Growers, site crews and inspection firms have to move heavy equipment over mud, grass and kerbs, where wheels sink and a driver has no place. They already own the sprayer, winch or mast. What they lack is a bare base to bolt it to: an electric, radio-controlled carrier chassis on two triangular rubber tracks.

We are a specialist maker and sell about 120 a year through dealers. The dealers fit the equipment, so they need a clear place for it, and they must be able to service the machine with hand tools and stock parts. It is a middle-priced product: cost matters, but a breakdown in a field costs the dealer more.

Fully loaded, it must turn on the spot on grass and stay parked on a slope with the power off. A dead machine must be towable. Tracks stretch with use, and the dealer must be able to take that up. It works in rain and mud.

| Need | Target or limit |
|---|---|
| Payload | 150 kg |
| Supply and drive power | 48 V, 2 kW in all |
| Speed | at least 2 km/h |
| Slope, loaded, driving and parked | 20° |
| Kerb | 120 mm |
| Mean ground pressure, loaded | at most 12 kPa |
| Length, width, height | at most 1,750 x 1,150 x 650 mm |
| Empty mass | at most 260 kg |
| Clearance between the tracks | at least 170 mm |
| Free flat deck at one end | at least 330 long, 480 mm wide |
| Equipment's fixing | four M10 threads in a row, 150 mm apart |
| Mixed driving on one charge | 2 h |
| Electrics | IP65 |
| Emergency stop | on machine and radio, to ISO 13850 |

The designer's answer:

**What the spin turn asks for**

I budget 200 kg empty, but the pieces add up to about 226 kg, an estimate until one is weighed. The drive is therefore sized for 376 kg gross, or 3,690 N. I take rolling resistance as a tenth of the weight.

A 20° slope needs 3,690 x (sin 20° + 0.1 cos 20°) = 1,610 N, or 805 N a track. Turning on the spot is harder. With 0.6 sideways friction, 1,110 mm of ground contact and tracks 764 mm apart, it takes 0.6 x 3,690 x 1.11 / 4 / 0.764 = 804 N a track, plus 184 N of rolling. These 988 N set the drive.

**How much track on the ground**

At the mass limit, 410 kg must rest on at least 0.335 m². A 150 mm track with 1,110 mm of contact gives 0.333 m² and just misses. At 180 mm it gives 0.40 m². Seven wheels a side, 185 mm apart, make up the contact length. An eighth, larger wheel stands beyond them with its axle at 190 mm, so the track meets a 120 mm kerb below that axle.

**Why the sprocket sits at the apex**

A sprocket at a ground corner would put the gearbox between the tracks. Even with its axle raised to 190 mm, a housing reaching 86 mm below it leaves 104 mm of clearance against the 170 mm asked. At the apex, 388 mm up, the gearbox and motor stand on the deck and the frame stays 195 mm clear.

The apex is nearer the short end, 392 mm along. The drives and electrics follow it toward the long end, and the first 370 mm of the 540 mm wide deck stay free for equipment.

**Motor, worm and brake**

Twelve teeth on a 60 mm pitch move the track 720 mm a turn, at a radius of 114.6 mm. The 988 N then become 113 N m. A 1 kW motor gives 5.3 N m at 1,800 rpm; through a 30:1 worm at 72% efficiency that is 114 N m at 60 rpm. The controller allows 228 N m for a moment, for ground that grips harder.

A planetary reducer would waste less power, but it puts the motors in line across the deck. The worm turns them lengthways and leaves 264 mm between the drives' pedestals for the controllers.

A 30:1 worm can't be trusted to lock. Parked at 20°, each side returns 72 N m, at most 2.4 N m at the motor, and a spring-applied 8 N m brake holds it. A hand lever opens each brake for towing.

**The shaft beside the track's pull**

If the gearbox alone carried the sprocket, its nearest bearing would be 154 mm away. A flange bearing on the apex plate cuts that overhang to 61 mm. The keyways in the 42CrMo4 shaft leave a core of about 24 mm where the full torque passes: 228,000 / 2,714 = 84 MPa in torsion, before bending.

The sprocket hub sits on a 1:10 taper. Its bolt's 25 kN hold 25 / 0.17 x 0.12 x 13.3 = 235 N m by friction, so reversing at the rated 114 N m causes no lash at the hub. That is a thin margin over the 228 N m peak, and with friction of 0.10 only 222 N m hold. A key backs it up, but a slip test must show whether a stronger bolt is needed. The sprocket is a separate plate on six screws, because it wears.

**Taking up stretch**

The long-end idler sits in a fork on a 50 mm square tube, which slides in a folded channel. An M16 screw pushes it out. The runs leave the idler at about 19° and 13°, so 30 mm of travel takes up 30 x (cos 19° + cos 13°) = 58 mm of track, nearly one pitch. Another 42 mm backward lets the track be levered on.

Peak pull is 228 / 0.1146 = 1,990 N. Over both runs that puts 3.8 kN on the idler; I design for 4 kN, but the 0.6 kN set in each run can bring it to 5.0 kN, so yoke, fork and screw must be recalculated for that. A recoil spring would need more preload than that to hold still while driving. At walking pace I leave it out, so a jammed stone loads the frame directly; that force is still to be worked out, and may yet call for the spring.

**Wheels that straddle the guide horns**

Each wheel is two spun 2.5 mm S355 cups welded to a tubular hub, with a gap for the horns. The web is dished near the hub, so the overhung tread's moment reaches the weld in the plane of the sheet. The hub is bored after welding, which keeps the two 6204 bearings in line. Lip seals stand outside the bearings. The axles are fixed and slide into slotted seats, so with the track off, a dealer can drop a complete wheel by taking out two bolts.

**A frame without suspension**

Each side frame is two 4 mm rails joined by a spine plate. Square tubes, 40 x 40 x 2, tie the sides together. Sprung wheels would add pivots and cost for little gain at this speed, but rigid rails make uneven ground twist the frame. The rails therefore rise in saddles up both walls of the two main cross tubes and are welded there. I estimate that this halves the stress range at those welds, to about 140 MPa.

At 120 a year no press tool or casting pattern pays. Plates are laser-cut and folded, tubes and bars sawn, wheels spun, and axles and shafts turned. The steel is S235 except where wear or load asks for more. Motors, gearboxes, tracks, bearings and controllers are catalogue parts that a dealer can order.

**Power, stop and leads**

A 48 V, 40 Ah pack lies at the long end, opposite the payload. It feeds an isolator, an 80 A fuse, a contactor and two controllers. Downhill with a full pack, a chopper burns 56² / 3.3 = 950 W, but only for a minute; longer descents need a larger resistor or a lower speed.

Fuses, contactor and control board share one sealed box, wired on the bench and joined by seven keyed plugs and two heavy leads. Heavy leads pass the battery in clips on the left, thin ones on the right. The stop button cuts the supply of contactor and brakes; the radio's stop, or loss of its link, does the same.

**Building and servicing it**

The frame is welded and coated, then the deck is riveted on. Wheels go up into their seats and the tensioners slide in. The wired box and the small electrics come next. Each drive is built on its pedestal and bolted down, then come flange bearings, sprockets and tracks. Controllers, battery and covers go on last. To tension a track, the dealer takes off five cover nuts, then uses a 16 mm spanner on the lock nut and a 19 mm one on the screw.

**Check against the brief**

- Payload 150 kg: drive sized for it; frame to be proof-loaded, with fatigue at the saddle welds the main doubt. At 140 MPa a class 63 weld lasts about 180,000 cycles; the twists in a machine's life must be counted, and the cross tubes thickened if there are more.
- 48 V, 2 kW: met, two 1 kW motors.
- Speed: met, 60 x 0.72 m a minute = 2.6 km/h.
- 20° slope: met for torque and brake; the height of equipment allowed there needs a tilt test.
- Spin turn on grass: to be tested; by my friction figures it takes 113 of the 114 N m rated, so harder ground uses the short-time peak.
- Kerb: to be tested, long end first; the short end's idler axle is only 102 mm up, below a 120 mm kerb's edge. That idler must be raised, unless the buyer agrees to long end first, which is still to be asked.
- Ground pressure: met, mean 9.2 kPa; it is higher under the loaded end.
- Size: met. Length is about 1,530 mm, or 1,560 with the tensioners out; width 1,008 over the cover nuts; height about 560 over a brake lead, and 625 over the stop button.
- Empty mass: met on the 226 kg estimate, though over my own budget.
- Clearance: met, 195 mm.
- Free deck: met, 370 x 540 mm.
- Fixing: met, but one row resists tipping poorly, so tall equipment must also rest on the deck.
- Two hours: to be tested; 1.92 kWh allows a 960 W average.
- IP65: met by battery, controllers and box; the motors carry no rating, so they must be ordered or sealed to it, then tested.
- Emergency stop: met on height; the stop circuit is to be tested, and its performance level, at least c, calculated for button and radio. The leaning post alone would put the button's top at 482 mm, under the standard's 600 mm. Leaning at 40° all the way up to that height, it would carry the button about 100 mm beyond the tracks. So a mitred upright is welded on and rises another 143 mm, which puts the top at 482 + 143 = 625 mm. The radio's transmitter isn't in the model yet; it is to be bought as a set with the receiver and sold with each machine, and must have its own latching stop button to the same standard.
- Towing: levers and two eye bolts are there; the effort is to be tested, and if the worms lock, the sprockets need a release.
- Track stretch: 58 mm can be taken up; the track's maker must say whether that is enough.
- Cost: not costed.

The covers' upper edges overlap the track's side by about 10 mm. Ending under the upper runs, they would leave a slit of up to about 45 mm, and a whole hand passes that. It would also pass a window over the tension screw, so the covers have none. Their folded lips stand 5 mm outside the track's edge, so that a slack track can sag past them; whether it rubs there, or mud packs behind the covers, is to be tested.

At the rounded apex, which has no lip, 14 mm stay open beside the track. The wheels below the covers and the front of the long-end idler stay open too. Finger and hand reach at all these places must be checked before a machine goes to a dealer.

The covers shield only the outer sides. Toward the deck, a whole hand passes under the upper runs and reaches the sprocket. That side needs a guard too, which I haven't yet drawn; no machine goes to a dealer without it.

design.py (build123d, millimetres) builds the pieces and their assembly, and ends with product, the parts list, where each made piece names the folder of its shop programs. Its other words: bodies: what moves as one, the first standing still; joins: how the copies of a body hold; joints: a tree, each at 0 in the pose drawn; stops: copies that meet at the end of a range; couples: gears, screws, belts and cables; rolls: how it runs on the floor; cables: drawn only; order: each copy with the way it comes from, and how far; show: about six seconds of the product at work; along: threaded on before the wire is fixed; carries: the load of its use; yearly: how many are made in a year; spec: the ratings, loads, sizes and flows of such a product; drives: what moves each axis; tools: tool points with their payload. Part 1 of 3:

FILE: design.py
"""Electric carrier chassis on two triangular rubber tracks. x runs across, y from the short end to the long end, z up."""
import functools
import math

from build123d import *


SIDES = (-1, 1)
UP = (Align.CENTER, Align.CENTER, Align.MIN)
DOWN = (Align.CENTER, Align.CENTER, Align.MAX)
PITCHES = {4: 0.7, 8: 1.25, 10: 1.5, 16: 2}  # metric coarse threads
CLEAR = {3: 3.2, 4: 4.5, 5: 5.5, 6: 6.6, 8: 9, 10: 11}  # clearance holes

# Running gear
TRACK_X = 382
WHEEL_R, WHEEL_PITCH, WHEEL_COUNT = 67, 185, 7  # the first wheel is the short-end idler
WHEEL_YS = [k * WHEEL_PITCH for k in range(WHEEL_COUNT)]
IDLER_R, IDLER_Y, IDLER_Z = 90, 1300, 190
DRIVE_Y, DRIVE_Z = 392, 388

# Track; heights are measured outward from its running face
TRACK_W, TRACK_PITCH, LINKS = 180, 60, 55
CORD_H, CARCASS_H, TRACK_H = 9, 20, 35
EDGE_TAPER_W, EDGE_TAPER_H = 22, 6
WINDOW_L, WINDOW_W = 34, 24  # the holes that the sprocket's teeth enter
WINDOW_FLARE, WINDOW_FLARE_H = 4, 5  # the backs of the cores fall away at the running face and lead the teeth in
LUG_IN, LUG_STEP, LUG_OUT, LUG_L, LUG_HEAD_L, LUG_FLARE, LUG_ROOT = 17, 33, 81, 20, 30, 8, 5
RIB_PITCH, RIB_GROOVE = 9, 1.5
HORN_X, HORN_H, HORN_BASE, HORN_TIP = 20, 20, (12, 24), (7, 12)  # two rows of guide horns
SAG, SAG_R = 10, 3000
FIRST_LINK = 10  # from under the short-end idler to the first lug
AXLE_Z = WHEEL_R + TRACK_H

# Wheels
CUP_T, CUP_BEND, CUP_IN, CUP_OUT, CUP_HOLE = 2.5, 5, 29, 71, 54
# Inside the horns' tips each web is dished to a cone, which takes the overhung tread's moment to the hub in its own plane.
# At rated pull, 3.1 kN on an idler, the stress ranges over 85 MPa at the weld and 170 in the plain sheet; with the track's own tension, over 35 and 65.
CUP_FOOT, CUP_CONE = 6, (32, 44)  # from the wheel's middle to the weld, and the cone's two radii
HUB_D, HUB_L, HUB_SEAT, HUB_BORE = 56, 100, 53.8, 46.98  # bored through to 47 N7 after welding, so both seats run in line
HUB_FLOAT = 0.5  # one circlip lies deeper, so the second bearing stops on the axle's shoulder and the balls stay free
BEARING_BORE, BEARING_D, BEARING_W, BEARING_RING, BEARING_SEAL, BEARING_X = 20, 47, 14, 28.6, 41, 28  # 6204
WHEEL_SEAL_W = 7  # a greased lip seal keeps the mud off each bearing
RAIL_GAP = 150
SEAT_T, SEAT_R, SEAT_PLAY, SEAT_MOUTH, SEAT_FLARE = 3, 18, 0.3, 9, 30  # slotted seats inside the rails locate, clock and carry the axles
SEAT_X, AXLE_SHORT = RAIL_GAP / 2 - SEAT_T, 0.5  # the axle's ends and shoulders stop short, so the bolts clamp spacers and inner rings
AXLE_D, AXLE_SEAT, AXLE_FLATS, AXLE_L = 25, 19.99, 17, RAIL_GAP - 2 * AXLE_SHORT
SHAFT_TAP, SHAFT_TAP_L, SHAFT_DRILL_L = 10, 23, 29
SPACER_D, SPACER_BORE, SPACER_L = 25, 20.3, SEAT_X - BEARING_X - BEARING_W
LEAD_IN = 0.5
AXLE_WASHER_D, AXLE_WASHER_T = 30, 2.5

# Circlips DIN 472 47, the bearings' shoulders in the hubs
CIRCLIP_T = 1.75  # ring thickness
CIRCLIP_LUG = 6.4  # height of the lugs, across the ring
CIRCLIP_B = 4.4  # ring's width opposite the gap
CIRCLIP_HOLE = 2.5  # plier holes
CIRCLIP_GROOVE, CIRCLIP_SLOT = 49.5, 1.85  # groove diameter and width
CIRCLIP_GAP = 7.3  # gap between the lugs, fitted
CIRCLIP_XS = (BEARING_X - CIRCLIP_T, BEARING_X - CIRCLIP_T - HUB_FLOAT)  # from the wheel's middle to the left and the right groove

# Side frames
RAIL_T, RAIL_LOW, RAIL_TOP, RAIL_END, RAIL_NOSE_R, RAIL_NOSE_Z = 4, 82, 195, 1150, 38, 108
RAIL_OUT = RAIL_GAP / 2 + RAIL_T
SADDLE_FOOT, SADDLE_LAND, SADDLE_PLAY = 30, 8, 1  # the rails rise to the cross tubes' tops on both sides, and keep them square as the frame twists
SPINE_T, SPINE_START = 4, 75
MUD_HOLE, MUD_HOLE_Z, MUD_HOLE_YS = (110, 46), 155, range(545, RAIL_END, 170)
APEX_T, APEX_W, APEX_LOW, APEX_TOP_R, APEX_HOLE = 6, 200, 160, 70, 46
APEX_X = TRACK_X - RAIL_OUT  # its outboard face
GUSSET_W, GUSSET_H, GUSSET_LAND, GUSSET_SPAN = 45, 130, 8, 170
POST_T, POST_W, POST_OVER = 10, 20, 12
TALL_POST_T, TALL_POST_W = 6, 40  # it stands on the cross tube's end, beyond the track's edge

# Deck
TUBE, TUBE_WALL, TUBE_R = 40, 2, 4
TUBE_Z = RAIL_TOP + TUBE / 2
DECK_W, DECK_T, DECK_START = 540, 3, -98
DECK_Z = RAIL_TOP + TUBE + DECK_T
SIDE_TUBE_X = (DECK_W - TUBE) / 2
END_TUBE_Y, CROSS_YS = -50, (150, 640, 1130)
DECK_HOLE_XS = (-225, -75, 75, 225)
BOSS_D, BOSS_TAP = 20, 10  # tapped bosses through the tubes take the payload's bolts and the eye bolts
EYE_XS = (-225, 225)  # to tow, lash and lift by
BEARER, BEARER_T = 40, 4  # angles under the pedestals
PLUG_HEAD, PLUG_DEEP, PLUG_RIB, PLUG_TIGHT = 2, 13, 1, 0.08  # the ribs are drawn folded into the tube; free, they are 1 mm larger

# Eye bolts DIN 580 M10
EYE_BOLT_D = 10  # thread, major diameter
EYE_BOLT_PITCH = 1.5  # thread pitch
EYE_BOLT_L = 17  # thread length below the collar
EYE_BOLT_COLLAR = 25  # collar diameter
EYE_BOLT_E = 8  # collar height
EYE_BOLT_OUTER = 45  # ring, outer diameter
EYE_BOLT_INNER = 25  # ring, inner diameter
EYE_BOLT_H = 45  # from the seat to the ring's top

# Countersunk blind rivets, flush with the deck plate
RIVET_D = 4.8  # body diameter
RIVET_HEAD = 10.1  # head diameter
RIVET_RIM = 0.15  # thickness of the head's rim
RIVET_CROWN = 0.25  # height of the head over its cone
RIVET_SINK = 1.53  # depth of the head's cone
RIVET_BULB = 7.0  # diameter of the set blind end
RIVET_MANDREL = 2.95  # mandrel diameter
RIVET_GRIP = DECK_T + TUBE_WALL - RIVET_CROWN
RIVET_HOLE, RIVET_SEAT, RIVET_XS = 4.9, 10.2, (-SIDE_TUBE_X, SIDE_TUBE_X)

# Covers
COVER_T, COVER_BEND, COVER_LIP = 2, 2, 11
COVER_GAP = 25  # the lips end 5 mm beyond the track's edge, so a slack run sags past them
COVER_X = TRACK_X + RAIL_OUT + COVER_GAP  # its inner face
CROSS_L = 2 * (COVER_X - TALL_POST_T)
# The upper edges lie 16 mm outside the track's running face, and so overlap its side: no hand passes under the upper runs from outside; the deck side still needs a guard
COVER_LOW, COVER_TOE, COVER_HEEL_Y, COVER_NOTCH_R = 129, (-43, 174), 0, 90
COVER_APEX, COVER_APEX_R, COVER_END_Y, COVER_END_R, LIP_MARGIN = (360, 520), 121, 1315, 82, 5
COVER_SPARE_HOLE, COVER_HOLE = (1151, 156), 10
RAIL_STUDS = [(216, 157), (616, 157)]
POST_STUDS = [(239, 290), (648, 382), (1097, 215)]
STUD_D, STUD_L, POST_STUD_L, COVER_SPACER_D, COVER_SPACER_BORE = 8, 35, 10, 16, 10

# Tensioners
SLIDE, SLIDE_WALL, SLIDE_R, SLIDE_START, SLIDE_END = 50, 3, 6, 970, 1193  # precision tube EN 10305-5, 50 +-0.3
GUIDE_T, GUIDE_START, GUIDE_PLAY = 4, 970, 1  # a folded channel, welded down over a mandrel and bare inside: the play stays within 0.4 to 1.6
GUIDE, GUIDE_H = SLIDE + GUIDE_PLAY + 2 * GUIDE_T, SLIDE + GUIDE_PLAY + GUIDE_T
SLIDE_Z = RAIL_TOP + (SLIDE + GUIDE_PLAY) / 2
TENSION_BACK, TENSION_OUT, STOP_SLOT_W = 42, 30, 12  # back to fit the track; out to take up 58 mm of its length, about one pitch
PIN_Y, PIN_BORE = 1060, 10.2  # the stop pin's place, and its hole in the slide
PIN_D, PIN_L, PIN_HEAD, PIN_HEAD_T, PIN_HOLE, PIN_END = 10, 70, 18, 4, 3.2, 4.5  # clevis pin ISO 2341 B
COTTER_D, COTTER_L, COTTER_EYE, COTTER_OPEN = 2.8, 20, 5.6, 60  # split pin ISO 1234
TENSION_NUT, TENSION_NUT_L = 45, 20
YOKE_T, YOKE_H, FORK_ROOT, FORK_EYE_R = 12, 60, 25, 23  # the arms keep the yoke's height as far as FORK_ROOT
ABUTMENT_Y, ABUTMENT_T, ABUTMENT_FOOT, ABUTMENT_H, ABUTMENT_HOLE = 885, 6, 100, 50, 12.5  # y of the face that takes the thrust
SCREW_D, SCREW_AF, SCREW_HEX_L, SCREW_L, SCREW_RELIEF_D, SCREW_RELIEF_L = 16, 19, 16, 120, 13, 4  # a 19 mm spanner swings clear of the spine plate
PILOT_D, PILOT_L, TAIL_D, TAIL_L, TAIL_RELIEF_D, TAIL_RELIEF_L, LOCK_WASHER_T = 12, 5, 10, 22, 7.7, 3, 2

# Worm gearbox NMRV075, measured from its output axis
GEAR_X, RATIO, WORM_Z = 192, 30, 75
GEAR_HALF, GEAR_TOP, GEAR_W, GEAR_CORE_W, GEAR_FOOT_T = 86, 119, 112, 86, 10
GEAR_FEET = (90, 120)
GEAR_FACE_ZS = (93, -60)
GEAR_DRUM_R, GEAR_ROOM_R, GEAR_ROOM_X, GEAR_PCD, GEAR_SPIGOT = 73, 67, 26, 115, 95
GEAR_FLANGE_R, GEAR_LUG_R, GEAR_SCREW_R = 63, 12, 68
HOLLOW_D, HOLLOW_BORE, HOLLOW_L = 45, 28, 120
INPUT_Y, INPUT_T, WORM_D, WORM_CAP_D, SEAL_SQUEEZE = 126, 26, 38, 52, 0.6

# Brake motor, 110 frame
MOTOR_W, MOTOR_L, MOTOR_SHIELD, MOTOR_SPIGOT, MOTOR_BOLTS, MOTOR_CORNER = 110, 110, 12, 95, 92, 114
CASE_END, CAP_L, CAP_T = 85, 60, 1.5
STATOR_D, STATOR_BORE, STACK = 100, 60, (28, 82)
MOTOR_SHAFT, MOTOR_SHAFT_L, MOTOR_KEY_Z, TAIL_SHAFT = 19, 40, -21, 14
OUTLET, OUTLET_Z = (40, 8, 30), 140
RELEASE_L, RELEASE_W, RELEASE_T, RELEASE_BOSS, RELEASE_SPINDLE, RELEASE_TURN = 66, 22, 4, 28, 10, 60  # the brake's hand lever on the tail

# Its spring-applied brake, 8 N m, under the cap
BRAKE_OD = 103  # coil body's diameter
BRAKE_L = 49.8  # length from the mounting face
BRAKE_PCD = 90  # circle of the three mounting screws
BRAKE_SLEEVE = 9  # diameter of the spacer sleeves round the screws
BRAKE_FLANGE = 7  # thickness of the steel flange on z = 0
BRAKE_DISC = 7  # friction disc's thickness
BRAKE_PLATE = 6  # armature plate's thickness
BRAKE_GAP = 0.2  # air gap when braked
BRAKE_KEY = 5  # keyway's width
BRAKE_KH = 2.3  # keyway's depth in the hub
BRAKE_HUB = 30  # hub's outer diameter
BRAKE_HL = 20  # hub's length
BRAKE_COIL_Z = BRAKE_FLANGE + BRAKE_DISC + BRAKE_PLATE + BRAKE_GAP
BRAKE_SCREW, BRAKE_SCREW_L, BRAKE_SCREW_ANGLES = 5, 60, (90, 210, 330)

# Pedestal
PEDESTAL_T, PEDESTAL_W, PEDESTAL_END, PEDESTAL_BOLTS = 4, 120, 120, (50, 210)
PEDESTAL_H = DRIVE_Z - GEAR_HALF - DECK_Z

# Drive shaft and sprocket, measured outward from the gearbox's middle
SHAFT_FIT, SHAFT_D, COLLAR_D, COLLAR_L = 0.02, 30, 34, 5
DRIVE_HUB_START, DRIVE_HUB_L, DRIVE_HUB_D, DRIVE_FLANGE_D, DRIVE_FLANGE_T, DRIVE_PCD = 160, 70, 45, 85, 10, 68
# The end bolt's 25 kN draw the hub onto a 1:10 taper: 25 / (0.05 + 0.12) x 0.12 x 13.3 mm = 235 N m by friction, so the joint has no lash.
# Its key backs that up: alone it would bear 57 MPa at rated torque.
TAPER, TAPER_DRAW = 1 / 10, 2
SHAFT_START, SHAFT_END = 1 - HOLLOW_L / 2, DRIVE_HUB_START + DRIVE_HUB_L - TAPER_DRAW
KEY_W, KEY_H, KEY_L, KEY_DEPTH, KEYWAY_DEPTH = 8, 7, 40, 4, 3.3  # DIN 6885
KEY_ZS = (-28, 28)
HUB_KEY_L, HUB_KEY_Z, HUB_KEY_D = 63, DRIVE_HUB_START + 33, 26  # it lies parallel to the axis, as deep as in a shaft of that diameter
END_WASHER_D, END_WASHER_T = 44, 8
TEETH, SPROCKET_T, SPROCKET_PILOT, TOOTH_H, TOOTH_ROOT_R = 12, 15, 45.3, 17, 4
TOOTH_WIDTHS = (26, 22, 10)  # at the root, the cord line and the tip
TURN_TRAVEL = TEETH * TRACK_PITCH
SPROCKET_R = TURN_TRAVEL / (2 * math.pi) - CORD_H
SPROCKET_Z = TRACK_X - GEAR_X - SPROCKET_T / 2
LIGHTENING_D, LIGHTENING_PCD, SPROCKET_SCREW, SPROCKET_SCREW_ANGLES = 42, 138, 8, range(30, 360, 60)

# Flanged bearing unit UCF206
UNIT_A = 108  # side of the flange
UNIT_W = 80  # hub diameter at the flange
UNIT_E = 83  # bolt spacing
UNIT_HOLE = 12  # bolt hole
UNIT_G = 14  # flange thickness
UNIT_HUB = 31  # height of the housing
UNIT_I = 18  # height of the bearing's middle
UNIT_BORE = 30  # shaft diameter
UNIT_SEAT = 62  # ball seat of the insert
UNIT_B = 38.1  # inner ring's length
UNIT_SHORT = 15.9  # inner ring from the middle to its short end
UNIT_BO = 19  # insert's outer ring width
UNIT_RIM = 39.7  # inner ring's outside
UNIT_GRUB = 6  # two grub screws, 120 degrees apart
UNIT_KEY = 3  # hexagon key for them
UNIT_END = 5  # grub screws from the long end

# Electrics
PLATE_SIZE, PLATE_Y = (244, 210, 8), 468
CONTROLLER_X, CONTROLLER, CONTROLLER_FLANGE, CONTROLLER_BOLTS = 50, (90, 166, 40), (190, 4), (70, 178)
POLE_PITCH, POLE_Y, SOCKET_X, SOCKET_Y, POLE_H = 17, -68, 22, -50, 8
BATTERY, BATTERY_Y, BATTERY_POLE_X, BATTERY_POLE_Z, CHARGE_Y = (380, 210, 170), 955, 70, 130, 65
TRAY_T, TRAY_L, TRAY_LIP, TRAY_BOLTS, STRAP_T, STRAP_W = 2, 450, 42, (424, 150), 3, 50
TRAY_WINDOW, TRAY_WINDOW_PITCH = (150, 150), 180
PAD_SIZE, PAD_SQUEEZED, PAD_X, PAD_Z = (30, 50, 6), 4, 165, 25  # foam takes up the battery's tolerance, squeezed by a third

# Sealed box round board, fuses and contactor; its lid lifts out between the motors
BOX_AT, BOX_SIZE, BOX_T, BOX_LID, BOX_CORNER = (0, 725), (265, 185, 110), 4, 20, 20
BOX_RIM = BOX_SIZE[2] - BOX_LID
BOX_BOLTS, BOX_EAR, LID_SCREWS, LID_GRIP = (200, 205), 20, (247, 167), 12
GASKET_W, GASKET_H, GASKET_GROOVE = 2, 2, 1.5  # the lid squeezes it by a quarter
MOUNT_SIZE, MOUNT_SCREWS, MOUNT_Z, MOUNT_BOSS, MOUNT_THREAD_L = (222, 172, 2), (200, 160), 9, 10, 7
MOUNT_TOP = MOUNT_Z + MOUNT_SIZE[2]
ENTRY_D, ENTRY_HOLE = 16, 16.2  # glands and sockets have M16 x 1.5 threads
GLANDS = [(55, 45), (-45, 72)]  # y and z on the left wall: in to the fuse, out from the contactor
GLAND_THREAD_L, GLAND_AF, GLAND_H, GLAND_NUT = 12, 19, 23, (22, 5)  # the lock nut's flats and height
GLAND_BORE, INSERT_D, INSERT_ZS, INSERT_HOLE = 10.8, 13.2, (6, 20), 7
SOCKETS = ["supply", "left controller", "right controller", "left brake", "right brake", "stop button", "receiver"]
SOCKET_PITCH, SOCKET_ZS, SOCKET_FLANGE, SOCKET_TAIL, SOCKET_NUT = 20, (45, 72), (20, 4), 15, (19, 3)  # M12 sockets, in two rows on the right wall
M12, M12_DEEP, M12_PLUG = 12, 9, (20, 50)
BOARD_AT, BOARD_SIZE, BOARD_PITCH, STANDOFF_D, STANDOFF_L = (64, 0), (90, 140, 1.6), (80, 65), 4.2, 10
PLUG_X, PLUG_H, CONTACTOR_PLUG = 24, 7, (-33, -40)  # the board's own sockets: a column that faces those in the wall, and one for the contactor

# Bought electrics: place, distance between the two studs, and the case's size
FOOT_T = 4  # their mounting ears
CONVERTER = ((185, 565), 56, (40, 74, 110))
CHOPPER = ((-200, 590), 106, (90, 110, 40))
ISOLATOR = ((0, 1108), 84, (68, 68, 45))  # at the deck's free end, knob up
RECEIVER = ((150, 1095), 64, (50, 36, 20))
CONTACTOR = ((-62, 680), 68, (54, 54, 62))
FUSE = ((-48, 780), 104, (90, 36, 28))
LINE_FUSE = ((-30, 735), 46, (30, 18, 26))
DECK_DEVICES, BOX_DEVICES = (CONVERTER, CHOPPER, ISOLATOR, RECEIVER), (CONTACTOR, FUSE, LINE_FUSE)
ISOLATOR_POLE_Y, ISOLATOR_POLE_Z, ISOLATOR_KNOB, CONTACTOR_POLE_X, FUSE_POLE_X, LINE_POLE_X = 18, 28, (52, 8, 18), 14, 30, 8

# The stop button stands on a leaning post at the long end's outline, above battery and tracks, and to one side of the isolator
STOP_TUBE, STOP_TUBE_R, STOP_LEAN, STOP_X, STOP_Z, STOP_PLATE = 25, 3, 40, 100, 533, (104, 68, 4)
STOP_RISE = 143  # an upright on the post's head lifts the button above 600 mm, and keeps it within the tracks' length
STOP_POST_L = (STOP_Z - STOP_PLATE[2] - STOP_RISE - TUBE_Z) / math.sin(math.radians(STOP_LEAN))
STOP = ((STOP_X, RAIL_END + STOP_POST_L * math.cos(math.radians(STOP_LEAN))), 84, (68, 68, 53))
STOP_TRAVEL, STOP_GLAND = 5, (15, 18)  # its gland's length and height

# P-clips for the leads that pass the battery, the thin ones on the right and the heavy ones on the left
CLIP_X, POWER_CLIP_X, CLIP_YS, POST_CLIP_Z, RISER_CLIP_Z = 242, -238, (1020, 890), 120, 60
POWER_CLIP = {"d": 16, "width": 12, "t": 1.4, "hole": 5.3, "screw": 16, "end": 22}
CLIP_D = 8  # diameter of the cable or bundle that it holds
CLIP_W = 10  # width of the band
CLIP_T = 1.2  # thickness of the band
CLIP_BEND = 1  # inner radius of the upper leg's bend
CLIP_HOLE = 4.4  # screw hole
CLIP_HX = 12.0  # from the cable's axis to the screw
CLIP_END = 17.0  # from the cable's axis to the legs' end


def grid(size, at=(0, 0)):
    """The four corners of a rectangular bolt pattern."""
    return [(at[0] + a * size[0] / 2, at[1] + b * size[1] / 2) for a in SIDES for b in SIDES]


def polar(radius, angle):
    return Vector(radius * math.cos(math.radians(angle)), radius * math.sin(math.radians(angle)))


PEDESTAL_HOLES = [p for s in SIDES for p in grid(PEDESTAL_BOLTS, (s * GEAR_X, DRIVE_Y))]
RIVET_HOLES = [(x, y) for y in CROSS_YS for x in RIVET_XS]
CONTROLLER_HOLES = [p for s in SIDES for p in grid(CONTROLLER_BOLTS, (s * CONTROLLER_X, PLATE_Y))]
BOX_HOLES = grid(BOX_BOLTS, BOX_AT)
BOARD_HOLES = [(s * BOARD_PITCH[0] / 2, k * BOARD_PITCH[1]) for s in SIDES for k in (-1, 0, 1)]
STANDOFF_HOLES = [(BOARD_AT[0] + x, BOARD_AT[1] + y) for x, y in BOARD_HOLES]
SOCKET_PLACES = {name: ((k - (len(SOCKETS) - 1) / 2) * SOCKET_PITCH, SOCKET_ZS[k % 2]) for k, name in enumerate(SOCKETS)}
DEVICE_HOLES, MOUNT_HOLES, STOP_HOLES = ([(x + s * span / 2, y) for (x, y), span, _ in devices for s in SIDES]
                                         for devices in (DECK_DEVICES, BOX_DEVICES, [STOP]))
EYE_HOLES = [(x, CROSS_YS[2]) for x in EYE_XS]
BOSS_PLACES = [(x, END_TUBE_Y) for x in DECK_HOLE_XS] + EYE_HOLES
TRAY_HOLES = grid(TRAY_BOLTS, (0, BATTERY_Y))
STRAP_HOLES = [(s * TRAY_BOLTS[0] / 2, BATTERY_Y) for s in SIDES]
CLIP_HOLES = [(CLIP_X + CLIP_HX, y) for y in CLIP_YS]
POWER_CLIP_HOLES = [(POWER_CLIP_X - POWER_CLIP["screw"], y) for y in CLIP_YS]
# Flush-head studs, clinched in from below, locate all the electrics; each kind's thread and length, and its places
DECK_STUDS = {"Controller stud": (5, 25, CONTROLLER_HOLES), "Box stud": (5, 15, BOX_HOLES), "Device stud": (5, 15, DEVICE_HOLES + POWER_CLIP_HOLES),
              "Clip stud": (4, 12, CLIP_HOLES), "Tray stud": (6, 18, TRAY_HOLES + STRAP_HOLES)}


# ---------------------------------------------------------------- shared features

def turned(outline):
    """A solid of revolution about z, from (radius, z) corners."""
    with BuildPart() as body:
        with BuildSketch(Plane.XZ):
            Polygon(*outline, align=None)
        revolve(axis=Axis.Z)
    return body.part


def ring(d, bore, start, end):
    return turned([(bore / 2, start), (d / 2, start), (d / 2, end), (bore / 2, end)])


def tapped_end(z, way):
    """Outline corners of a blind M10 hole in the shaft end at z, from the drill's point to the mouth; way points out of the shaft."""
    core = (SHAFT_TAP - PITCHES[SHAFT_TAP]) / 2
    point = core / math.tan(math.radians(70))
    depths = [(0, SHAFT_DRILL_L + point), (core, SHAFT_DRILL_L), (core, SHAFT_TAP_L), (SHAFT_TAP / 2, SHAFT_TAP_L), (SHAFT_TAP / 2, LEAD_IN),
              (SHAFT_TAP / 2 + LEAD_IN, 0)]
    return [(r, z - way * depth) for r, depth in depths]


def key_plane(z, d, depth):
    """The floor of a keyway, or at depth 0 the face, on the +x side of a shaft or tube."""
    return Plane((d / 2 - depth, 0, z), x_dir=(0, 0, 1), z_dir=(1, 0, 0))


def square_tube(size, wall, radius, length):
    """Square tube along z, centred on its length."""
    with BuildPart() as tube:
        with BuildSketch():
            RectangleRounded(size, size, radius)
            RectangleRounded(size - 2 * wall, size - 2 * wall, radius - wall, mode=Mode.SUBTRACT)
        extrude(amount=length / 2, both=True)
    return tube.part


def angle_bar(foot, leg, wall, length):
    """Angle along z, centred on its length, with its heel on the axis."""
    with BuildPart() as angle:
        with BuildSketch():
            Rectangle(foot, wall, align=Align.MIN)
            Rectangle(wall, leg, align=Align.MIN)
        extrude(amount=length / 2, both=True)
    return angle.part


def folded(middle, thickness, width):
    """Strip bent through the (x, z) corners of its middle line, with an inside radius of one thickness; its width lies along y."""
    with BuildPart() as strip:
        with BuildLine(Plane.XZ) as line:
            FilletPolyline(*middle, radius=1.5 * thickness)
        with BuildSketch(Plane(line.line @ 0, x_dir=(0, 1, 0), z_dir=line.line % 0)):
            Rectangle(width, thickness)
        sweep(path=line.line)
    return strip.part


def hat(span, height, end, t):
    """Middle line of a hat section: outside span and height, feet reaching to end."""
    x, top = (span - t) / 2, height - t / 2
    return [(-end, t / 2), (-x, t / 2), (-x, top), (x, top), (x, t / 2), (end, t / 2)]


def channel(span, height, t):
    """Middle line of a channel that opens upward: outside span and height."""
    x = (span - t) / 2
    return [(-x, height), (-x, t / 2), (x, t / 2), (x, height)]


def tangent(a, b):
    """Outward normal of the belt between two (centre, radius) wheels, passed anticlockwise."""
    step = b[0] - a[0]
    return polar(1, math.degrees(math.atan2(step.Y, step.X) - math.acos((a[1] - b[1]) / step.length)))


# ---------------------------------------------------------------- track

def track_line(height):
    """The closed line of a track at a height above its running face, in the (y, z) plane."""
    idler, sprocket = (Vector(IDLER_Y, IDLER_Z), IDLER_R), (Vector(DRIVE_Y, DRIVE_Z), SPROCKET_R)
    out = tangent(idler, sprocket)
    sag = ((idler[0] + sprocket[0]) / 2 + out * ((IDLER_R + SPROCKET_R) / 2 - SAG + SAG_R), -SAG_R)
    wheels = [(Vector(WHEEL_YS[0], AXLE_Z), WHEEL_R), (Vector(WHEEL_YS[-1], AXLE_Z), WHEEL_R), idler, sag, sprocket]
    edges = []
    for k, a in enumerate(wheels):
        b, c = wheels[(k + 1) % len(wheels)], wheels[(k + 2) % len(wheels)]
        normals = tangent(a, b), (tangent(a, b) + tangent(b, c)).normalized(), tangent(b, c)
        arc = [b[0] + n * (b[1] + height) for n in normals]
        edges += [Edge.make_line(a[0] + normals[0] * (a[1] + height), arc[0]), Edge.make_three_point_arc(*arc)]
    return edges


@functools.cache
def link_places(shift):
    """A plane on the running face at every link, moved on by shift pitches: x across, y along the track, z outward."""
    edges, places = track_line(CORD_H), []
    length = sum(e.length for e in edges)
    for k in range(LINKS):
        run = (FIRST_LINK + (k + shift) * length / LINKS) % length
        for edge in edges:
            if run <= edge.length:
                break
            run -= edge.length
        at, way = edge @ (run / edge.length), edge % (run / edge.length)
        out = Vector(0, way.Y, -way.X)
        places.append(Location(Plane(Vector(0, at.X, at.Y) - out * CORD_H, x_dir=(1, 0, 0), z_dir=out)))
    return places


def sprocket_phase():
    """The angle that puts a tooth into the track's window nearest the apex."""
    at = max((p.position for p in link_places(0.5)), key=lambda p: p.Z - abs(p.Y - DRIVE_Y))
    return math.degrees(math.atan2(at.Z - DRIVE_Z, at.Y - DRIVE_Y)) % (360 / TEETH)


def tread_lug():
    """One T-shaped, ribbed lug of the right-hand row."""
    with BuildPart() as lug:
        for z, flare in ((CARCASS_H - LUG_ROOT, LUG_FLARE), (TRACK_H, 0)):
            half = [(LUG_IN - flare / 2, LUG_HEAD_L / 2 + flare), (LUG_STEP + flare / 2, LUG_HEAD_L / 2 + flare),
                    (LUG_STEP + flare / 2, LUG_L / 2 + flare), (LUG_OUT + flare, LUG_L / 2 + flare)]
            with BuildSketch(Plane.XY.offset(z)):
                Polygon(*[(x, -y) for x, y in half], *half[::-1], align=None)
        loft(ruled=True)
        with BuildSketch(Plane.XZ):
            with Locations(((LUG_IN + LUG_OUT) / 2, TRACK_H)):
                with GridLocations(RIB_PITCH, 0, 6, 1):
                    RegularPolygon(RIB_GROOVE, 4)
        extrude(amount=LUG_HEAD_L, both=True, mode=Mode.SUBTRACT)
        with BuildSketch(Plane((LUG_OUT, 0, TRACK_H), x_dir=(0, 1, 0), z_dir=(LUG_FLARE, 0, CARCASS_H - LUG_ROOT - TRACK_H)).offset(-RIB_GROOVE)):
            with GridLocations(RIB_PITCH, 0, 2, 1):
                RegularPolygon(RIB_GROOVE, 4)
        extrude(amount=TRACK_H, mode=Mode.SUBTRACT)
    return lug.part


def make_track():
    with BuildPart() as horn:
        for z, size in ((LUG_ROOT, HORN_BASE), (-HORN_H, HORN_TIP)):
            with BuildSketch(Plane.XY.offset(z)):
                Rectangle(*size)
        loft(ruled=True)
    lug = tread_lug()
    link = [lug, Rot(0, 0, 180) * lug, *[Pos(s * HORN_X, 0) * horn.part for s in SIDES]]
    with BuildPart() as window:
        with BuildSketch(Plane.YZ):
            mouth, throat = WINDOW_L / 2 + WINDOW_FLARE, WINDOW_L / 2
            half = [(mouth, -TRACK_H), (mouth, 0), (throat, WINDOW_FLARE_H), (throat, TRACK_H)]
            Polygon(*half, *[(-y, z) for y, z in half[::-1]], align=None)
        extrude(amount=WINDOW_W / 2, both=True)
    outside, inside = Face(Wire(track_line(CARCASS_H))), Face(Wire(track_line(0)))
    with BuildPart() as track:
        with BuildSketch(Plane.YZ):
            add(outside)
            add(inside, mode=Mode.SUBTRACT)
        extrude(amount=TRACK_W / 2, both=True)
        for end in (0, -1):
            face = track.faces().sort_by(Axis.X)[end]
            chamfer(face.inner_wires()[0].edges(), EDGE_TAPER_H, EDGE_TAPER_W, reference=face)
        add([place * window.part for place in link_places(0.5)], mode=Mode.SUBTRACT, clean=False)
        add([place * part for place in link_places(0) for part in link], clean=False)
    return track.part


# ---------------------------------------------------------------- wheels

def make_wheel_hub():
    end = HUB_L / 2
    bore, groove = HUB_BORE / 2, CIRCLIP_GROOVE / 2
    fixed, floating = ([(bore, z), (groove, z), (groove, z + CIRCLIP_SLOT), (bore, z + CIRCLIP_SLOT), (bore, end - LEAD_IN), (bore + LEAD_IN, end),
                        (HUB_SEAT / 2 - LEAD_IN, end), (HUB_SEAT / 2, end - LEAD_IN), (HUB_SEAT / 2, CUP_FOOT), (HUB_D / 2, CUP_FOOT)] for z in CIRCLIP_XS)
    with BuildPart() as hub:
        with BuildSketch(Plane.XZ):
            Polygon(*floating, *[(r, -z) for r, z in fixed[::-1]], align=None)
        revolve(axis=Axis.Z)
    return hub.part


def make_circlip():
    outer = CIRCLIP_GROOVE / 2  # it presses on the groove's floor
    reach, across = outer - CIRCLIP_LUG + CIRCLIP_HOLE, CIRCLIP_GAP / 2 + CIRCLIP_HOLE  # a plier hole from the middle of the ring, and of the gap
    turn = math.asin(across / reach)
    with BuildPart() as circlip:
        with BuildSketch() as flat:
            Circle(outer + CIRCLIP_B)
            with Locations((0, -0.2 * CIRCLIP_B)):
                Circle(outer - 0.8 * CIRCLIP_B, mode=Mode.SUBTRACT)  # off centre: the ring thins towards its lugs
            with Locations(Rot(0, 0, math.degrees(turn)) * Pos(-CIRCLIP_GAP / 4, -outer)):
                Rectangle(2 * CIRCLIP_HOLE + CIRCLIP_GAP / 2, 2 * CIRCLIP_LUG)
            mirror(about=Plane.YZ)
            Circle(outer, mode=Mode.INTERSECT)
            Rectangle(CIRCLIP_GAP, 2 * outer, align=(Align.CENTER, Align.MAX), mode=Mode.SUBTRACT)
            fillet(flat.vertices(), 0.2 * CIRCLIP_B)
            with Locations(*[(s * across, -reach * math.cos(turn)) for s in SIDES]):
                Circle(CIRCLIP_HOLE / 2, mode=Mode.SUBTRACT)
        extrude(amount=CIRCLIP_T)
    return circlip.part


def cup_line(radius, deep):
    """The (radius, z) line of a cup, that deep under its outer face: foot, cone, web and tread."""
    rise, convex, concave = CUP_IN - CUP_FOOT, CUP_BEND + CUP_T - deep, CUP_BEND + deep
    shift = deep * math.tan(math.atan2(rise, CUP_CONE[1] - CUP_CONE[0]) / 2)
    with BuildLine(mode=Mode.PRIVATE) as line:
        FilletPolyline((CUP_HOLE / 2, deep), (CUP_CONE[0] - shift, deep), (CUP_CONE[1] - shift, rise + deep), (radius - deep, rise + deep),
                       (radius - deep, CUP_OUT - CUP_FOOT), radius=(convex, concave, convex))
    return line.wire()


def cup(radius):
    """Half a wheel: the cone's foot stands on z = 0."""
    outside, inside = cup_line(radius, 0), cup_line(radius, CUP_T)
    with BuildPart() as shell:
        with BuildSketch(Plane.XZ):
            with BuildLine():
                add([outside, inside])
                for end in (0, 1):
                    Line(outside @ end, inside @ end)
            make_face()
        revolve(axis=Axis.Z)
    return shell.part


def make_wheel_cup():
    return cup(WHEEL_R)


def make_idler_cup():
    return cup(IDLER_R)


def make_axle():
    end = AXLE_L / 2
    half = tapped_end(end, 1) + [(AXLE_SEAT / 2 - LEAD_IN, end), (AXLE_SEAT / 2, end - LEAD_IN), (AXLE_SEAT / 2, BEARING_X), (AXLE_D / 2, BEARING_X)]
    with BuildPart() as axle:
        with BuildSketch(Plane.XZ):
            Polygon(*half, *[(r, -z) for r, z in half[::-1]], align=None)
        revolve(axis=Axis.Z)
        with Locations(*[(0, y, z) for y, z in grid((AXLE_FLATS + AXLE_D, AXLE_L))]):
            Box(AXLE_D, AXLE_D, 2 * SEAT_T, mode=Mode.SUBTRACT)
    return axle.part


def make_axle_seat():
    """The slot opens toward +x."""
    half = (AXLE_FLATS + SEAT_PLAY) / 2
    mouth = half + (SEAT_R - SEAT_MOUTH) * math.tan(math.radians(SEAT_FLARE))
    side = [(0, half), (SEAT_MOUTH, half), (SEAT_R, mouth)]
    with BuildPart() as seat:
        with BuildSketch() as slot:
            Circle((BEARING_BORE + SEAT_PLAY) / 2)
            Rectangle(2 * SEAT_R, 2 * half, mode=Mode.INTERSECT)
            Polygon(*[(x, -y) for x, y in side], *side[::-1], align=None)
        with BuildSketch() as outline:
            Circle(SEAT_R)
            add(slot.sketch, mode=Mode.SUBTRACT)
        extrude(outline.sketch, amount=SEAT_T)
    return seat.part


def sleeve(d, bore, length):
    with BuildPart() as tube:
        Cylinder(d / 2, length, align=UP)
        Hole(bore / 2)
    return tube.part


def make_axle_spacer():
    """The seal's lip runs on it."""
    with BuildPart() as spacer:
        add(sleeve(SPACER_D, SPACER_BORE, SPACER_L))
        chamfer(spacer.edges().group_by(Axis.Z)[-1].sort_by(SortBy.LENGTH)[-1], LEAD_IN)
    return spacer.part


def make_bearing_inner_ring():
    return sleeve(BEARING_RING, BEARING_BORE, BEARING_W)


def make_bearing_outer_ring():
    with BuildPart() as outer:
        Cylinder(BEARING_D / 2, BEARING_W, align=UP)
        Hole(BEARING_RING / 2 + 0.05)
        with Locations((0, 0, 0), (0, 0, BEARING_W)):
            Cylinder(BEARING_SEAL / 2, 0.6, mode=Mode.SUBTRACT)  # the seals lie a little deep
    return outer.part


# ---------------------------------------------------------------- side frames; plates are drawn flat, with the chassis' (y, z) as their (x, y)

def make_wheel_rail():
    nose = (Vector(0, RAIL_NOSE_Z), RAIL_NOSE_R)
    rise = nose[0] + tangent((Vector(SPINE_START, RAIL_TOP), 0), nose) * RAIL_NOSE_R
    slot = (TUBE + SADDLE_PLAY) / 2
    cheek = [(slot, 0), (slot + SADDLE_FOOT, 0), (slot + SADDLE_LAND, TUBE), (slot, TUBE)]
    with BuildPart() as rail:
        with BuildSketch() as outline:
            Polygon((0, RAIL_LOW), (RAIL_END, RAIL_LOW), (RAIL_END, RAIL_TOP), (SPINE_START, RAIL_TOP), (rise.X, rise.Y), align=None)
            with Locations(nose[0]):
                Circle(RAIL_NOSE_R)
            fillet(outline.vertices().sort_by_distance((RAIL_END, RAIL_LOW))[0], 2 * RAIL_T)
            with Locations(*[(y, RAIL_TOP) for y in CROSS_YS[:2]]):
                for s in SIDES:
                    Polygon(*[(s * y, z) for y, z in cheek[::s]], align=None)
            with Locations(*[(y, AXLE_Z) for y in WHEEL_YS]):
                Circle(CLEAR[SHAFT_TAP] / 2, mode=Mode.SUBTRACT)
            with Locations(*[(y, MUD_HOLE_Z) for y in MUD_HOLE_YS]):
                SlotOverall(*MUD_HOLE, mode=Mode.SUBTRACT)
        extrude(amount=RAIL_T)
    return rail.part


def make_spine_plate():
    with BuildPart() as spine:
        Box(RAIL_GAP, RAIL_END - SPINE_START, SPINE_T, align=(Align.CENTER, Align.MIN, Align.MIN))
    return spine.part


def make_apex_plate():
    with BuildPart() as plate:
        with BuildSketch() as outline:
            with Locations((0, APEX_LOW - DRIVE_Z)):
                Rectangle(APEX_W, DRIVE_Z - APEX_LOW + APEX_TOP_R, align=(Align.CENTER, Align.MIN))
            fillet(outline.vertices().group_by(Axis.Y)[-1], APEX_TOP_R)
            Circle(APEX_HOLE / 2, mode=Mode.SUBTRACT)
            with Locations(*grid((UNIT_E, UNIT_E))):
                Circle(CLEAR[10] / 2, mode=Mode.SUBTRACT)
        extrude(amount=APEX_T)
    return plate.part


def make_gusset():
    with BuildPart() as gusset:
        with BuildSketch():
            Polygon((0, 0), (GUSSET_W, 0), (GUSSET_W, GUSSET_LAND), (GUSSET_LAND, GUSSET_H), (0, GUSSET_H), align=None)
        extrude(amount=RAIL_T)
    return gusset.part


def post_length(k):
    return POST_STUDS[k][1] + POST_OVER - RAIL_TOP


def post(k, t=POST_T, width=POST_W):
    with BuildPart() as bar:
        Box(t, width, post_length(k), align=UP)
    return bar.part


def make_middle_post():
    return post(0)


def make_tall_post():
    return post(1, TALL_POST_T, TALL_POST_W)


def make_short_post():
    return post(2)


# ---------------------------------------------------------------- deck; tubes lie along their own z, with y up

REAR_TUBE_L = 2 * TRACK_X - GUIDE
SHORT_TUBE_L = CROSS_YS[0] - END_TUBE_Y - TUBE
LONG_TUBE_L = CROSS_YS[1] - CROSS_YS[0] - TUBE
END_TUBE_L = DECK_W - 2 * PLUG_HEAD
BEARER_L = DECK_W - 2 * TUBE
BEARER_HOLES = sorted({x for x, _ in PEDESTAL_HOLES})


def deck_tube(length, rivets=(), bosses=()):
    with BuildPart() as tube:
        add(square_tube(TUBE, TUBE_WALL, TUBE_R, length))
        for places, d, depth in ((rivets, RIVET_HOLE, 2 * TUBE_WALL), (bosses, BOSS_D, TUBE)):
            for z in places:
                with Locations(Plane((0, TUBE / 2, z), z_dir=(0, 1, 0))):
                    Hole(d / 2, depth)
    return tube.part


def make_end_tube():
    return deck_tube(END_TUBE_L, bosses=DECK_HOLE_XS)


def make_cross_tube():
    return deck_tube(CROSS_L, RIVET_XS)


def make_rear_tube():
    return deck_tube(REAR_TUBE_L, RIVET_XS, EYE_XS)


def make_deck_boss():
    return sleeve(BOSS_D, BOSS_TAP, TUBE)  # M10


def make_eye_bolt():
    wire = (EYE_BOLT_OUTER - EYE_BOLT_INNER) / 2
    middle = EYE_BOLT_H - EYE_BOLT_OUTER / 2
    with BuildPart() as bolt:
        Cylinder(EYE_BOLT_D / 2, EYE_BOLT_L, align=DOWN)
        chamfer(bolt.faces().sort_by(Axis.Z)[0].edges(), EYE_BOLT_PITCH * 0.6)
        Cylinder(EYE_BOLT_COLLAR / 2, 0.45 * EYE_BOLT_E, align=UP)
        with Locations((0, 0, 0.45 * EYE_BOLT_E)):  # the collar rises as a cone into the ring
            Cone(0.49 * EYE_BOLT_COLLAR, 0.28 * wire, 0.55 * EYE_BOLT_E, align=UP)
        with Locations(Location((0, 0, middle), (90, 0, 0))):
            Torus(EYE_BOLT_OUTER / 2 - wire / 2, wire / 2)
    return bolt.part


def make_stop_post():
    """Its foot is cut upright and its head mitred; x points to its upper side."""
    with BuildPart() as tube:
        with Locations((0, 0, STOP_POST_L / 2)):
            add(square_tube(STOP_TUBE, TUBE_WALL, STOP_TUBE_R, STOP_POST_L + 2 * STOP_TUBE))
        split(bisect_by=Plane(Rot(0, -STOP_LEAN, 0)))
        split(bisect_by=Plane(Pos(0, 0, STOP_POST_L) * Rot(0, (90 - STOP_LEAN) / 2, 0)), keep=Keep.BOTTOM)
        with Locations(key_plane(POST_CLIP_Z, STOP_TUBE, 0)):
            Hole(4 / 2, 2 * TUBE_WALL)  # M4 for the lead's clip; it also vents the tube for welding
    return tube.part


def make_stop_riser():
    """Its mitred foot stands on the post's head; x points back to the machine."""
    with BuildPart() as tube:
        add(square_tube(STOP_TUBE, TUBE_WALL, STOP_TUBE_R, 2 * STOP_RISE))
        split(bisect_by=Plane(Rot(0, (STOP_LEAN - 90) / 2, 0)))
        with Locations(key_plane(RISER_CLIP_Z, STOP_TUBE, 0)):
            Hole(4 / 2, 2 * TUBE_WALL)  # M4 for the lead's clip
    return tube.part


def make_stop_plate():
    with BuildPart() as plate:
        with BuildSketch():
            RectangleRounded(*STOP_PLATE[:2], 6)
            with GridLocations(STOP[1], 0, 2, 1):
                Circle(CLEAR[5] / 2, mode=Mode.SUBTRACT)
        extrude(amount=STOP_PLATE[2])
    return plate.part


def make_short_side_tube():
    return deck_tube(SHORT_TUBE_L)


def make_long_side_tube():
    return deck_tube(LONG_TUBE_L)


def make_bearer():
    with BuildPart() as bearer:
        add(angle_bar(BEARER, BEARER, BEARER_T, BEARER_L))
        with Locations(*[Plane((BEARER / 2, 0, z), z_dir=(0, -1, 0)) for z in BEARER_HOLES]):
            Hole(CLEAR[8] / 2)
    return bearer.part


def make_deck_plate():
    with BuildPart() as deck:
        with BuildSketch():
            with Locations((0, DECK_START)):
                RectangleRounded(DECK_W, RAIL_END - DECK_START, DECK_T, align=(Align.CENTER, Align.MIN))
            holes = {CLEAR[BOSS_TAP]: BOSS_PLACES, CLEAR[8]: PEDESTAL_HOLES, RIVET_HOLE: RIVET_HOLES}
            for d, places in [*holes.items(), *[(d, places) for d, _, places in DECK_STUDS.values()]]:
                with Locations(*places):
                    Circle(d / 2, mode=Mode.SUBTRACT)
        extrude(amount=DECK_T)
        with Locations(*[(*at, DECK_T - RIVET_CROWN) for at in RIVET_HOLES]):
            Cylinder(RIVET_SEAT / 2, RIVET_CROWN, align=UP, mode=Mode.SUBTRACT)
            CounterSinkHole(RIVET_HOLE / 2, RIVET_SEAT / 2, counter_sink_angle=118)
    return deck.part


def make_tube_plug():
    bore, radius = TUBE - 2 * TUBE_WALL + PLUG_TIGHT, TUBE_R - TUBE_WALL + PLUG_TIGHT / 2
    with BuildPart() as plug:
        with BuildSketch():
            RectangleRounded(TUBE, TUBE, TUBE_R)
        extrude(amount=PLUG_HEAD)
        with BuildSketch():
            Rectangle(bore - 3 * PLUG_RIB, bore - 3 * PLUG_RIB)
        extrude(amount=-PLUG_DEEP)
        with BuildSketch(*[Plane.XY.offset(-3 * k * PLUG_RIB) for k in range(1, 5)]):
            RectangleRounded(bore, bore, radius)
        extrude(amount=PLUG_RIB)
        Box(bore - 6 * PLUG_RIB, bore - 6 * PLUG_RIB, PLUG_DEEP, align=DOWN, mode=Mode.SUBTRACT)
    return plug.part


def make_rivet_body():
    bore, back = RIVET_MANDREL / 2, -RIVET_GRIP
    with BuildPart() as body:
        with BuildSketch(Plane.XZ):
            with BuildLine():
                Polyline((RIVET_HEAD / 2, RIVET_RIM), (RIVET_HEAD / 2, 0), (RIVET_D / 2, -RIVET_SINK), (RIVET_D / 2, back))
                Spline((RIVET_D / 2, back), (RIVET_BULB / 2, back - 0.4 * RIVET_D), (0.54 * RIVET_D, back - RIVET_D),
                       tangents=((1, 0), (-0.2, -1)))  # swollen by the mandrel
                Polyline((0.54 * RIVET_D, back - RIVET_D), (bore, back - RIVET_D), (bore, RIVET_CROWN))
                ThreePointArc((bore, RIVET_CROWN), (0.32 * RIVET_HEAD, RIVET_RIM + 0.72 * (RIVET_CROWN - RIVET_RIM)), (RIVET_HEAD / 2, RIVET_RIM))
            make_face()
        revolve(axis=Axis.Z)
    return body.part


# ---------------------------------------------------------------- covers

def cover_edges():
    """The short and the long sloping edge, and the fold on each as (start, end), clockwise."""
    toe, apex, end = Vector(COVER_TOE), Vector(COVER_APEX), Vector(COVER_END_Y, COVER_LOW + COVER_END_R)
    tail = end + tangent((end, COVER_END_R), (apex, 0)) * COVER_END_R
    rise, fall = (apex - toe).normalized(), (tail - apex).normalized()
    round_off = COVER_APEX_R * math.tan(math.radians(rise.get_angle(fall)) / 2) + LIP_MARGIN
    return toe, apex, tail, [(toe + rise * LIP_MARGIN, apex - rise * round_off), (apex + fall * round_off, tail - fall * LIP_MARGIN)]


def cover_face():
    toe, apex, tail, _ = cover_edges()
    with BuildSketch() as face:
        with BuildLine():
            Polyline(toe, apex, tail)
            TangentArc(tail, (COVER_END_Y, COVER_LOW), tangent=tail - apex)
            Line((COVER_END_Y, COVER_LOW), (COVER_HEEL_Y, COVER_LOW))
            RadiusArc((COVER_HEEL_Y, COVER_LOW), toe, -COVER_NOTCH_R)
        make_face()
        fillet(face.vertices().sort_by(Axis.Y)[-1], COVER_APEX_R)
        with Locations(*RAIL_STUDS, *POST_STUDS, COVER_SPARE_HOLE):
            Circle(COVER_HOLE / 2, mode=Mode.SUBTRACT)
    return face.sketch


def make_left_cover():
    """The outer face lies on z = 0, and both sloping edges are folded up, toward the frame."""
    outer, face = COVER_BEND + COVER_T, cover_face()
    with BuildPart() as cover:
        extrude(face, amount=COVER_T, dir=(0, 0, 1))
        for start, end in cover_edges()[3]:
            way = (end - start).normalized()
            with BuildSketch(Plane(start, x_dir=(-way.Y, way.X, 0), z_dir=way)) as lip:
                with Locations((0, outer)):
                    Circle(outer)
                    Circle(COVER_BEND, mode=Mode.SUBTRACT)
                Rectangle(outer, outer, align=Align.MIN, mode=Mode.INTERSECT)
                with Locations((COVER_BEND, outer)):
                    Rectangle(COVER_T, COVER_LIP - outer, align=Align.MIN)
            extrude(lip.sketch, amount=(end - start).length, dir=way)
    return cover.part


def make_right_cover():
    with BuildPart() as cover:
        add(make_left_cover())
        mirror(about=Plane.XY, mode=Mode.REPLACE)
    return cover.part


def make_cover_spacer():
    return sleeve(COVER_SPACER_D, COVER_SPACER_BORE, COVER_GAP)


def make_stud(length):
    r = STUD_D / 2
    return turned([(0, 0), (r + 0.5, 0), (r + 0.5, 1), (r, 1), (r, length - 0.7), (r - 0.7, length), (0, length)])


# ---------------------------------------------------------------- tensioners

GUIDE_L, SLIDE_L = RAIL_END - GUIDE_START, SLIDE_END - SLIDE_START
STOP_SLOT_L = TENSION_BACK + TENSION_OUT + PIN_D
STOP_SLOT_Y = PIN_Y + (TENSION_OUT - TENSION_BACK) / 2 - (GUIDE_START + RAIL_END) / 2
GUIDE_LINE = [(x, GUIDE_H - z) for x, z in channel(GUIDE, GUIDE_H, GUIDE_T)]
PIN_Z = PIN_Y - (SLIDE_START + SLIDE_END) / 2
FORK_REACH, FORK_DROP = IDLER_Y - SLIDE_END, SLIDE_Z - IDLER_Z


def make_guide():
    """Its legs stand on the spine plate, at z = 0."""
    with BuildPart() as guide:
        add(folded(GUIDE_LINE, GUIDE_T, GUIDE_L))
        with BuildSketch(Plane.YZ):
            with Locations((STOP_SLOT_Y, SLIDE_Z - RAIL_TOP)):
                SlotOverall(STOP_SLOT_L, STOP_SLOT_W)
        extrude(amount=GUIDE, both=True, mode=Mode.SUBTRACT)
    return guide.part


def make_slide():
    with BuildPart() as slide:
        add(square_tube(SLIDE, SLIDE_WALL, SLIDE_R, SLIDE_L))
        with Locations(key_plane(PIN_Z, SLIDE, 0)):
            Hole(PIN_BORE / 2)
    return slide.part

def make_stop_pin():
    with BuildPart() as pin:
        Cylinder(PIN_D / 2, PIN_L, align=DOWN)
        Cylinder(PIN_HEAD / 2, PIN_HEAD_T, align=UP)
        chamfer([pin.edges().filter_by(GeomType.CIRCLE).sort_by(Axis.Z)[end] for end in (0, -1)], 1)
        with Locations(Pos(0, 0, PIN_END - PIN_L) * Rot(0, 90, 0)):
            Hole(PIN_HOLE / 2)
    return pin.part


def make_split_pin():
    """As fitted: the eye stands on z = 0, and the legs are bent apart behind the pin."""
    with BuildPart() as cotter:
        Cylinder(COTTER_D / 2, PIN_D + COTTER_D, align=DOWN)
        with Locations(Pos(0, 0, COTTER_EYE / 2) * Rot(90, 0, 0)):
            Cylinder(COTTER_EYE / 2, COTTER_D / 2)
            Hole((COTTER_EYE - COTTER_D) / 2)
        Cylinder(COTTER_D / 2, 1, align=UP)
        with Locations(*[Pos(0, 0, -PIN_D - COTTER_D / 2) * Rot(0, s * COTTER_OPEN, 0) for s in SIDES]):
            Box(COTTER_D / 2, COTTER_D / 2, COTTER_L - PIN_D - COTTER_D / 2, align=DOWN)
    return cotter.part


def make_tension_nut():
    with BuildPart() as nut:
        Box(TENSION_NUT, TENSION_NUT, TENSION_NUT_L, align=DOWN)
        Hole(SCREW_D / 2)  # M16
    return nut.part


def make_yoke():
    with BuildPart() as yoke:
        Box(YOKE_T, YOKE_H, RAIL_GAP)
    return yoke.part


def make_fork_arm():
    """x runs from the yoke's back to the axle, y is up."""
    eye = (Vector(FORK_REACH, -FORK_DROP), FORK_EYE_R)
    low, high = Vector(FORK_ROOT, -YOKE_H / 2), Vector(FORK_ROOT, YOKE_H / 2)
    under, over = (eye[0] + n * FORK_EYE_R for n in (tangent((low, 0), eye), tangent(eye, (high, 0))))
    with BuildPart() as arm:
        with BuildSketch():
            with BuildLine():
                Polyline(over, high, (0, YOKE_H / 2), (0, -YOKE_H / 2), low, under)
                TangentArc(under, over, tangent=under - low)
            make_face()
            with Locations(eye[0]):
                Circle(CLEAR[SHAFT_TAP] / 2, mode=Mode.SUBTRACT)
        extrude(amount=RAIL_T, dir=(0, 0, 1))
    return arm.part


def make_abutment():
    with BuildPart() as abutment:
        add(angle_bar(ABUTMENT_FOOT, ABUTMENT_H, ABUTMENT_T, 2 * RAIL_OUT))
        with Locations(Plane((0, SLIDE_Z - RAIL_TOP, 0), z_dir=(-1, 0, 0))):
            Hole(ABUTMENT_HOLE / 2)
    return abutment.part


def make_tension_screw():
    """The hexagon bears on the abutment at z = 0; the lock nut's tail points to -z."""
    thread, tail = SCREW_HEX_L + SCREW_RELIEF_L, -PILOT_L - TAIL_RELIEF_L
    tip, tail_tip = (SCREW_D - SCREW_RELIEF_D) / 2, (TAIL_D - TAIL_RELIEF_D) / 2
    with BuildPart() as screw:
        with BuildSketch(Plane.XZ):
            Polygon((0, -TAIL_L), (TAIL_RELIEF_D / 2, -TAIL_L), (TAIL_D / 2, tail_tip - TAIL_L), (TAIL_D / 2, tail), (TAIL_RELIEF_D / 2, tail),
                    (TAIL_RELIEF_D / 2, -PILOT_L), (PILOT_D / 2, -PILOT_L), (PILOT_D / 2, SCREW_HEX_L), (SCREW_RELIEF_D / 2, SCREW_HEX_L),
                    (SCREW_RELIEF_D / 2, thread), (SCREW_D / 2, thread), (SCREW_D / 2, SCREW_L - tip), (SCREW_RELIEF_D / 2, SCREW_L), (0, SCREW_L), align=None)
        revolve(axis=Axis.Z)
        with BuildSketch():
            RegularPolygon(SCREW_AF / 2, 6, major_radius=False)
        extrude(amount=SCREW_HEX_L)
    return screw.part


# ---------------------------------------------------------------- drive line

PEDESTAL_LINE = hat(2 * GEAR_HALF, PEDESTAL_H, PEDESTAL_END, PEDESTAL_T)


def make_pedestal():
    """Its length lies along x, and its feet stand on z = 0."""
    with BuildPart() as pedestal:
        add(folded(PEDESTAL_LINE, PEDESTAL_T, PEDESTAL_W))
        with Locations(*grid(GEAR_FEET[::-1])):
            Hole(CLEAR[10] / 2)
        with Locations(*grid(PEDESTAL_BOLTS[::-1])):
            Hole(CLEAR[8] / 2)
    return pedestal.part


def taper_d(z):
    """The diameter of the sprocket's taper, that far from its large end."""
    return SHAFT_D - SHAFT_FIT - TAPER * z


def make_drive_shaft():
    # Seats: 28 h7 in the NMRV075's hollow output, 30 h7 in the UCF206, and the taper in the sprocket hub.
    gear, bearing = ((d - SHAFT_FIT) / 2 for d in (HOLLOW_BORE, SHAFT_D))
    tip = taper_d(SHAFT_END - DRIVE_HUB_START - LEAD_IN) / 2
    with BuildPart() as shaft:
        with BuildSketch(Plane.XZ):
            Polygon(*tapped_end(SHAFT_START, -1), (gear - LEAD_IN, SHAFT_START), (gear, SHAFT_START + LEAD_IN), (gear, HOLLOW_L / 2),
                    (COLLAR_D / 2, HOLLOW_L / 2), (COLLAR_D / 2, HOLLOW_L / 2 + COLLAR_L), (bearing, HOLLOW_L / 2 + COLLAR_L),
                    (bearing, DRIVE_HUB_START), (tip, SHAFT_END - LEAD_IN), (tip - LEAD_IN, SHAFT_END), *tapped_end(SHAFT_END, 1)[::-1], align=None)
        revolve(axis=Axis.Z)
        for z, d, length in [*[(z, HOLLOW_BORE, KEY_L) for z in KEY_ZS], (HUB_KEY_Z, HUB_KEY_D, HUB_KEY_L)]:
            with BuildSketch(key_plane(z, d, KEY_DEPTH)):
                SlotOverall(length, KEY_W)
            extrude(amount=KEY_H, mode=Mode.SUBTRACT)
    return shaft.part


def make_key(width=KEY_W, height=KEY_H, length=KEY_L):
    with BuildPart() as key:
        with BuildSketch():
            SlotOverall(length, width)
        extrude(amount=height)
    return key.part


def make_sprocket():
    heights = (-CORD_H / 2, CORD_H, TOOTH_H)
    flank = [(SPROCKET_R + h, w / 2) for h, w in zip(heights, TOOTH_WIDTHS)]
    with BuildSketch() as tooth:
        with BuildLine():
            ThreePointArc(*flank)
            ThreePointArc(*[(x, -y) for x, y in flank])
            for x, y in (flank[0], flank[-1]):
                Line((x, y), (x, -y))
        make_face()
    with BuildPart() as sprocket:
        with BuildSketch() as outline:
            Circle(SPROCKET_R)
            with PolarLocations(0, TEETH):
                add(tooth.sketch)
            fillet([v for v in outline.vertices() if abs(Vector(v).length - SPROCKET_R) < 0.01], TOOTH_ROOT_R)
            Circle(SPROCKET_PILOT / 2, mode=Mode.SUBTRACT)
            with PolarLocations(LIGHTENING_PCD / 2, 6):
                Circle(LIGHTENING_D / 2, mode=Mode.SUBTRACT)
            with Locations(*[polar(DRIVE_PCD / 2, a) for a in SPROCKET_SCREW_ANGLES]):
                Circle(CLEAR[SPROCKET_SCREW] / 2, mode=Mode.SUBTRACT)
        extrude(amount=SPROCKET_T)
    return sprocket.part


DRIVE_FLANGE_Z = SPROCKET_Z + SPROCKET_T - DRIVE_HUB_START


def make_sprocket_hub():
    with BuildPart() as hub:
        Cylinder(DRIVE_HUB_D / 2, DRIVE_HUB_L, align=UP)
        Cone(taper_d(0) / 2, taper_d(DRIVE_HUB_L) / 2, DRIVE_HUB_L, align=UP, mode=Mode.SUBTRACT)
        chamfer(hub.edges().filter_by(GeomType.CIRCLE).sort_by(SortBy.LENGTH)[1:], LEAD_IN)
        add(ring(DRIVE_FLANGE_D, DRIVE_HUB_D, DRIVE_FLANGE_Z, DRIVE_FLANGE_Z + DRIVE_FLANGE_T))
        with Locations(*[polar(DRIVE_PCD / 2, a) for a in SPROCKET_SCREW_ANGLES]):
            Hole(SPROCKET_SCREW / 2)  # M8
        Box(HUB_KEY_D / 2 + KEYWAY_DEPTH, KEY_W, DRIVE_HUB_L, align=(Align.MIN, Align.CENTER, Align.MIN), mode=Mode.SUBTRACT)
    return hub.part


def make_end_washer():
    return sleeve(END_WASHER_D, CLEAR[SHAFT_TAP], END_WASHER_T)
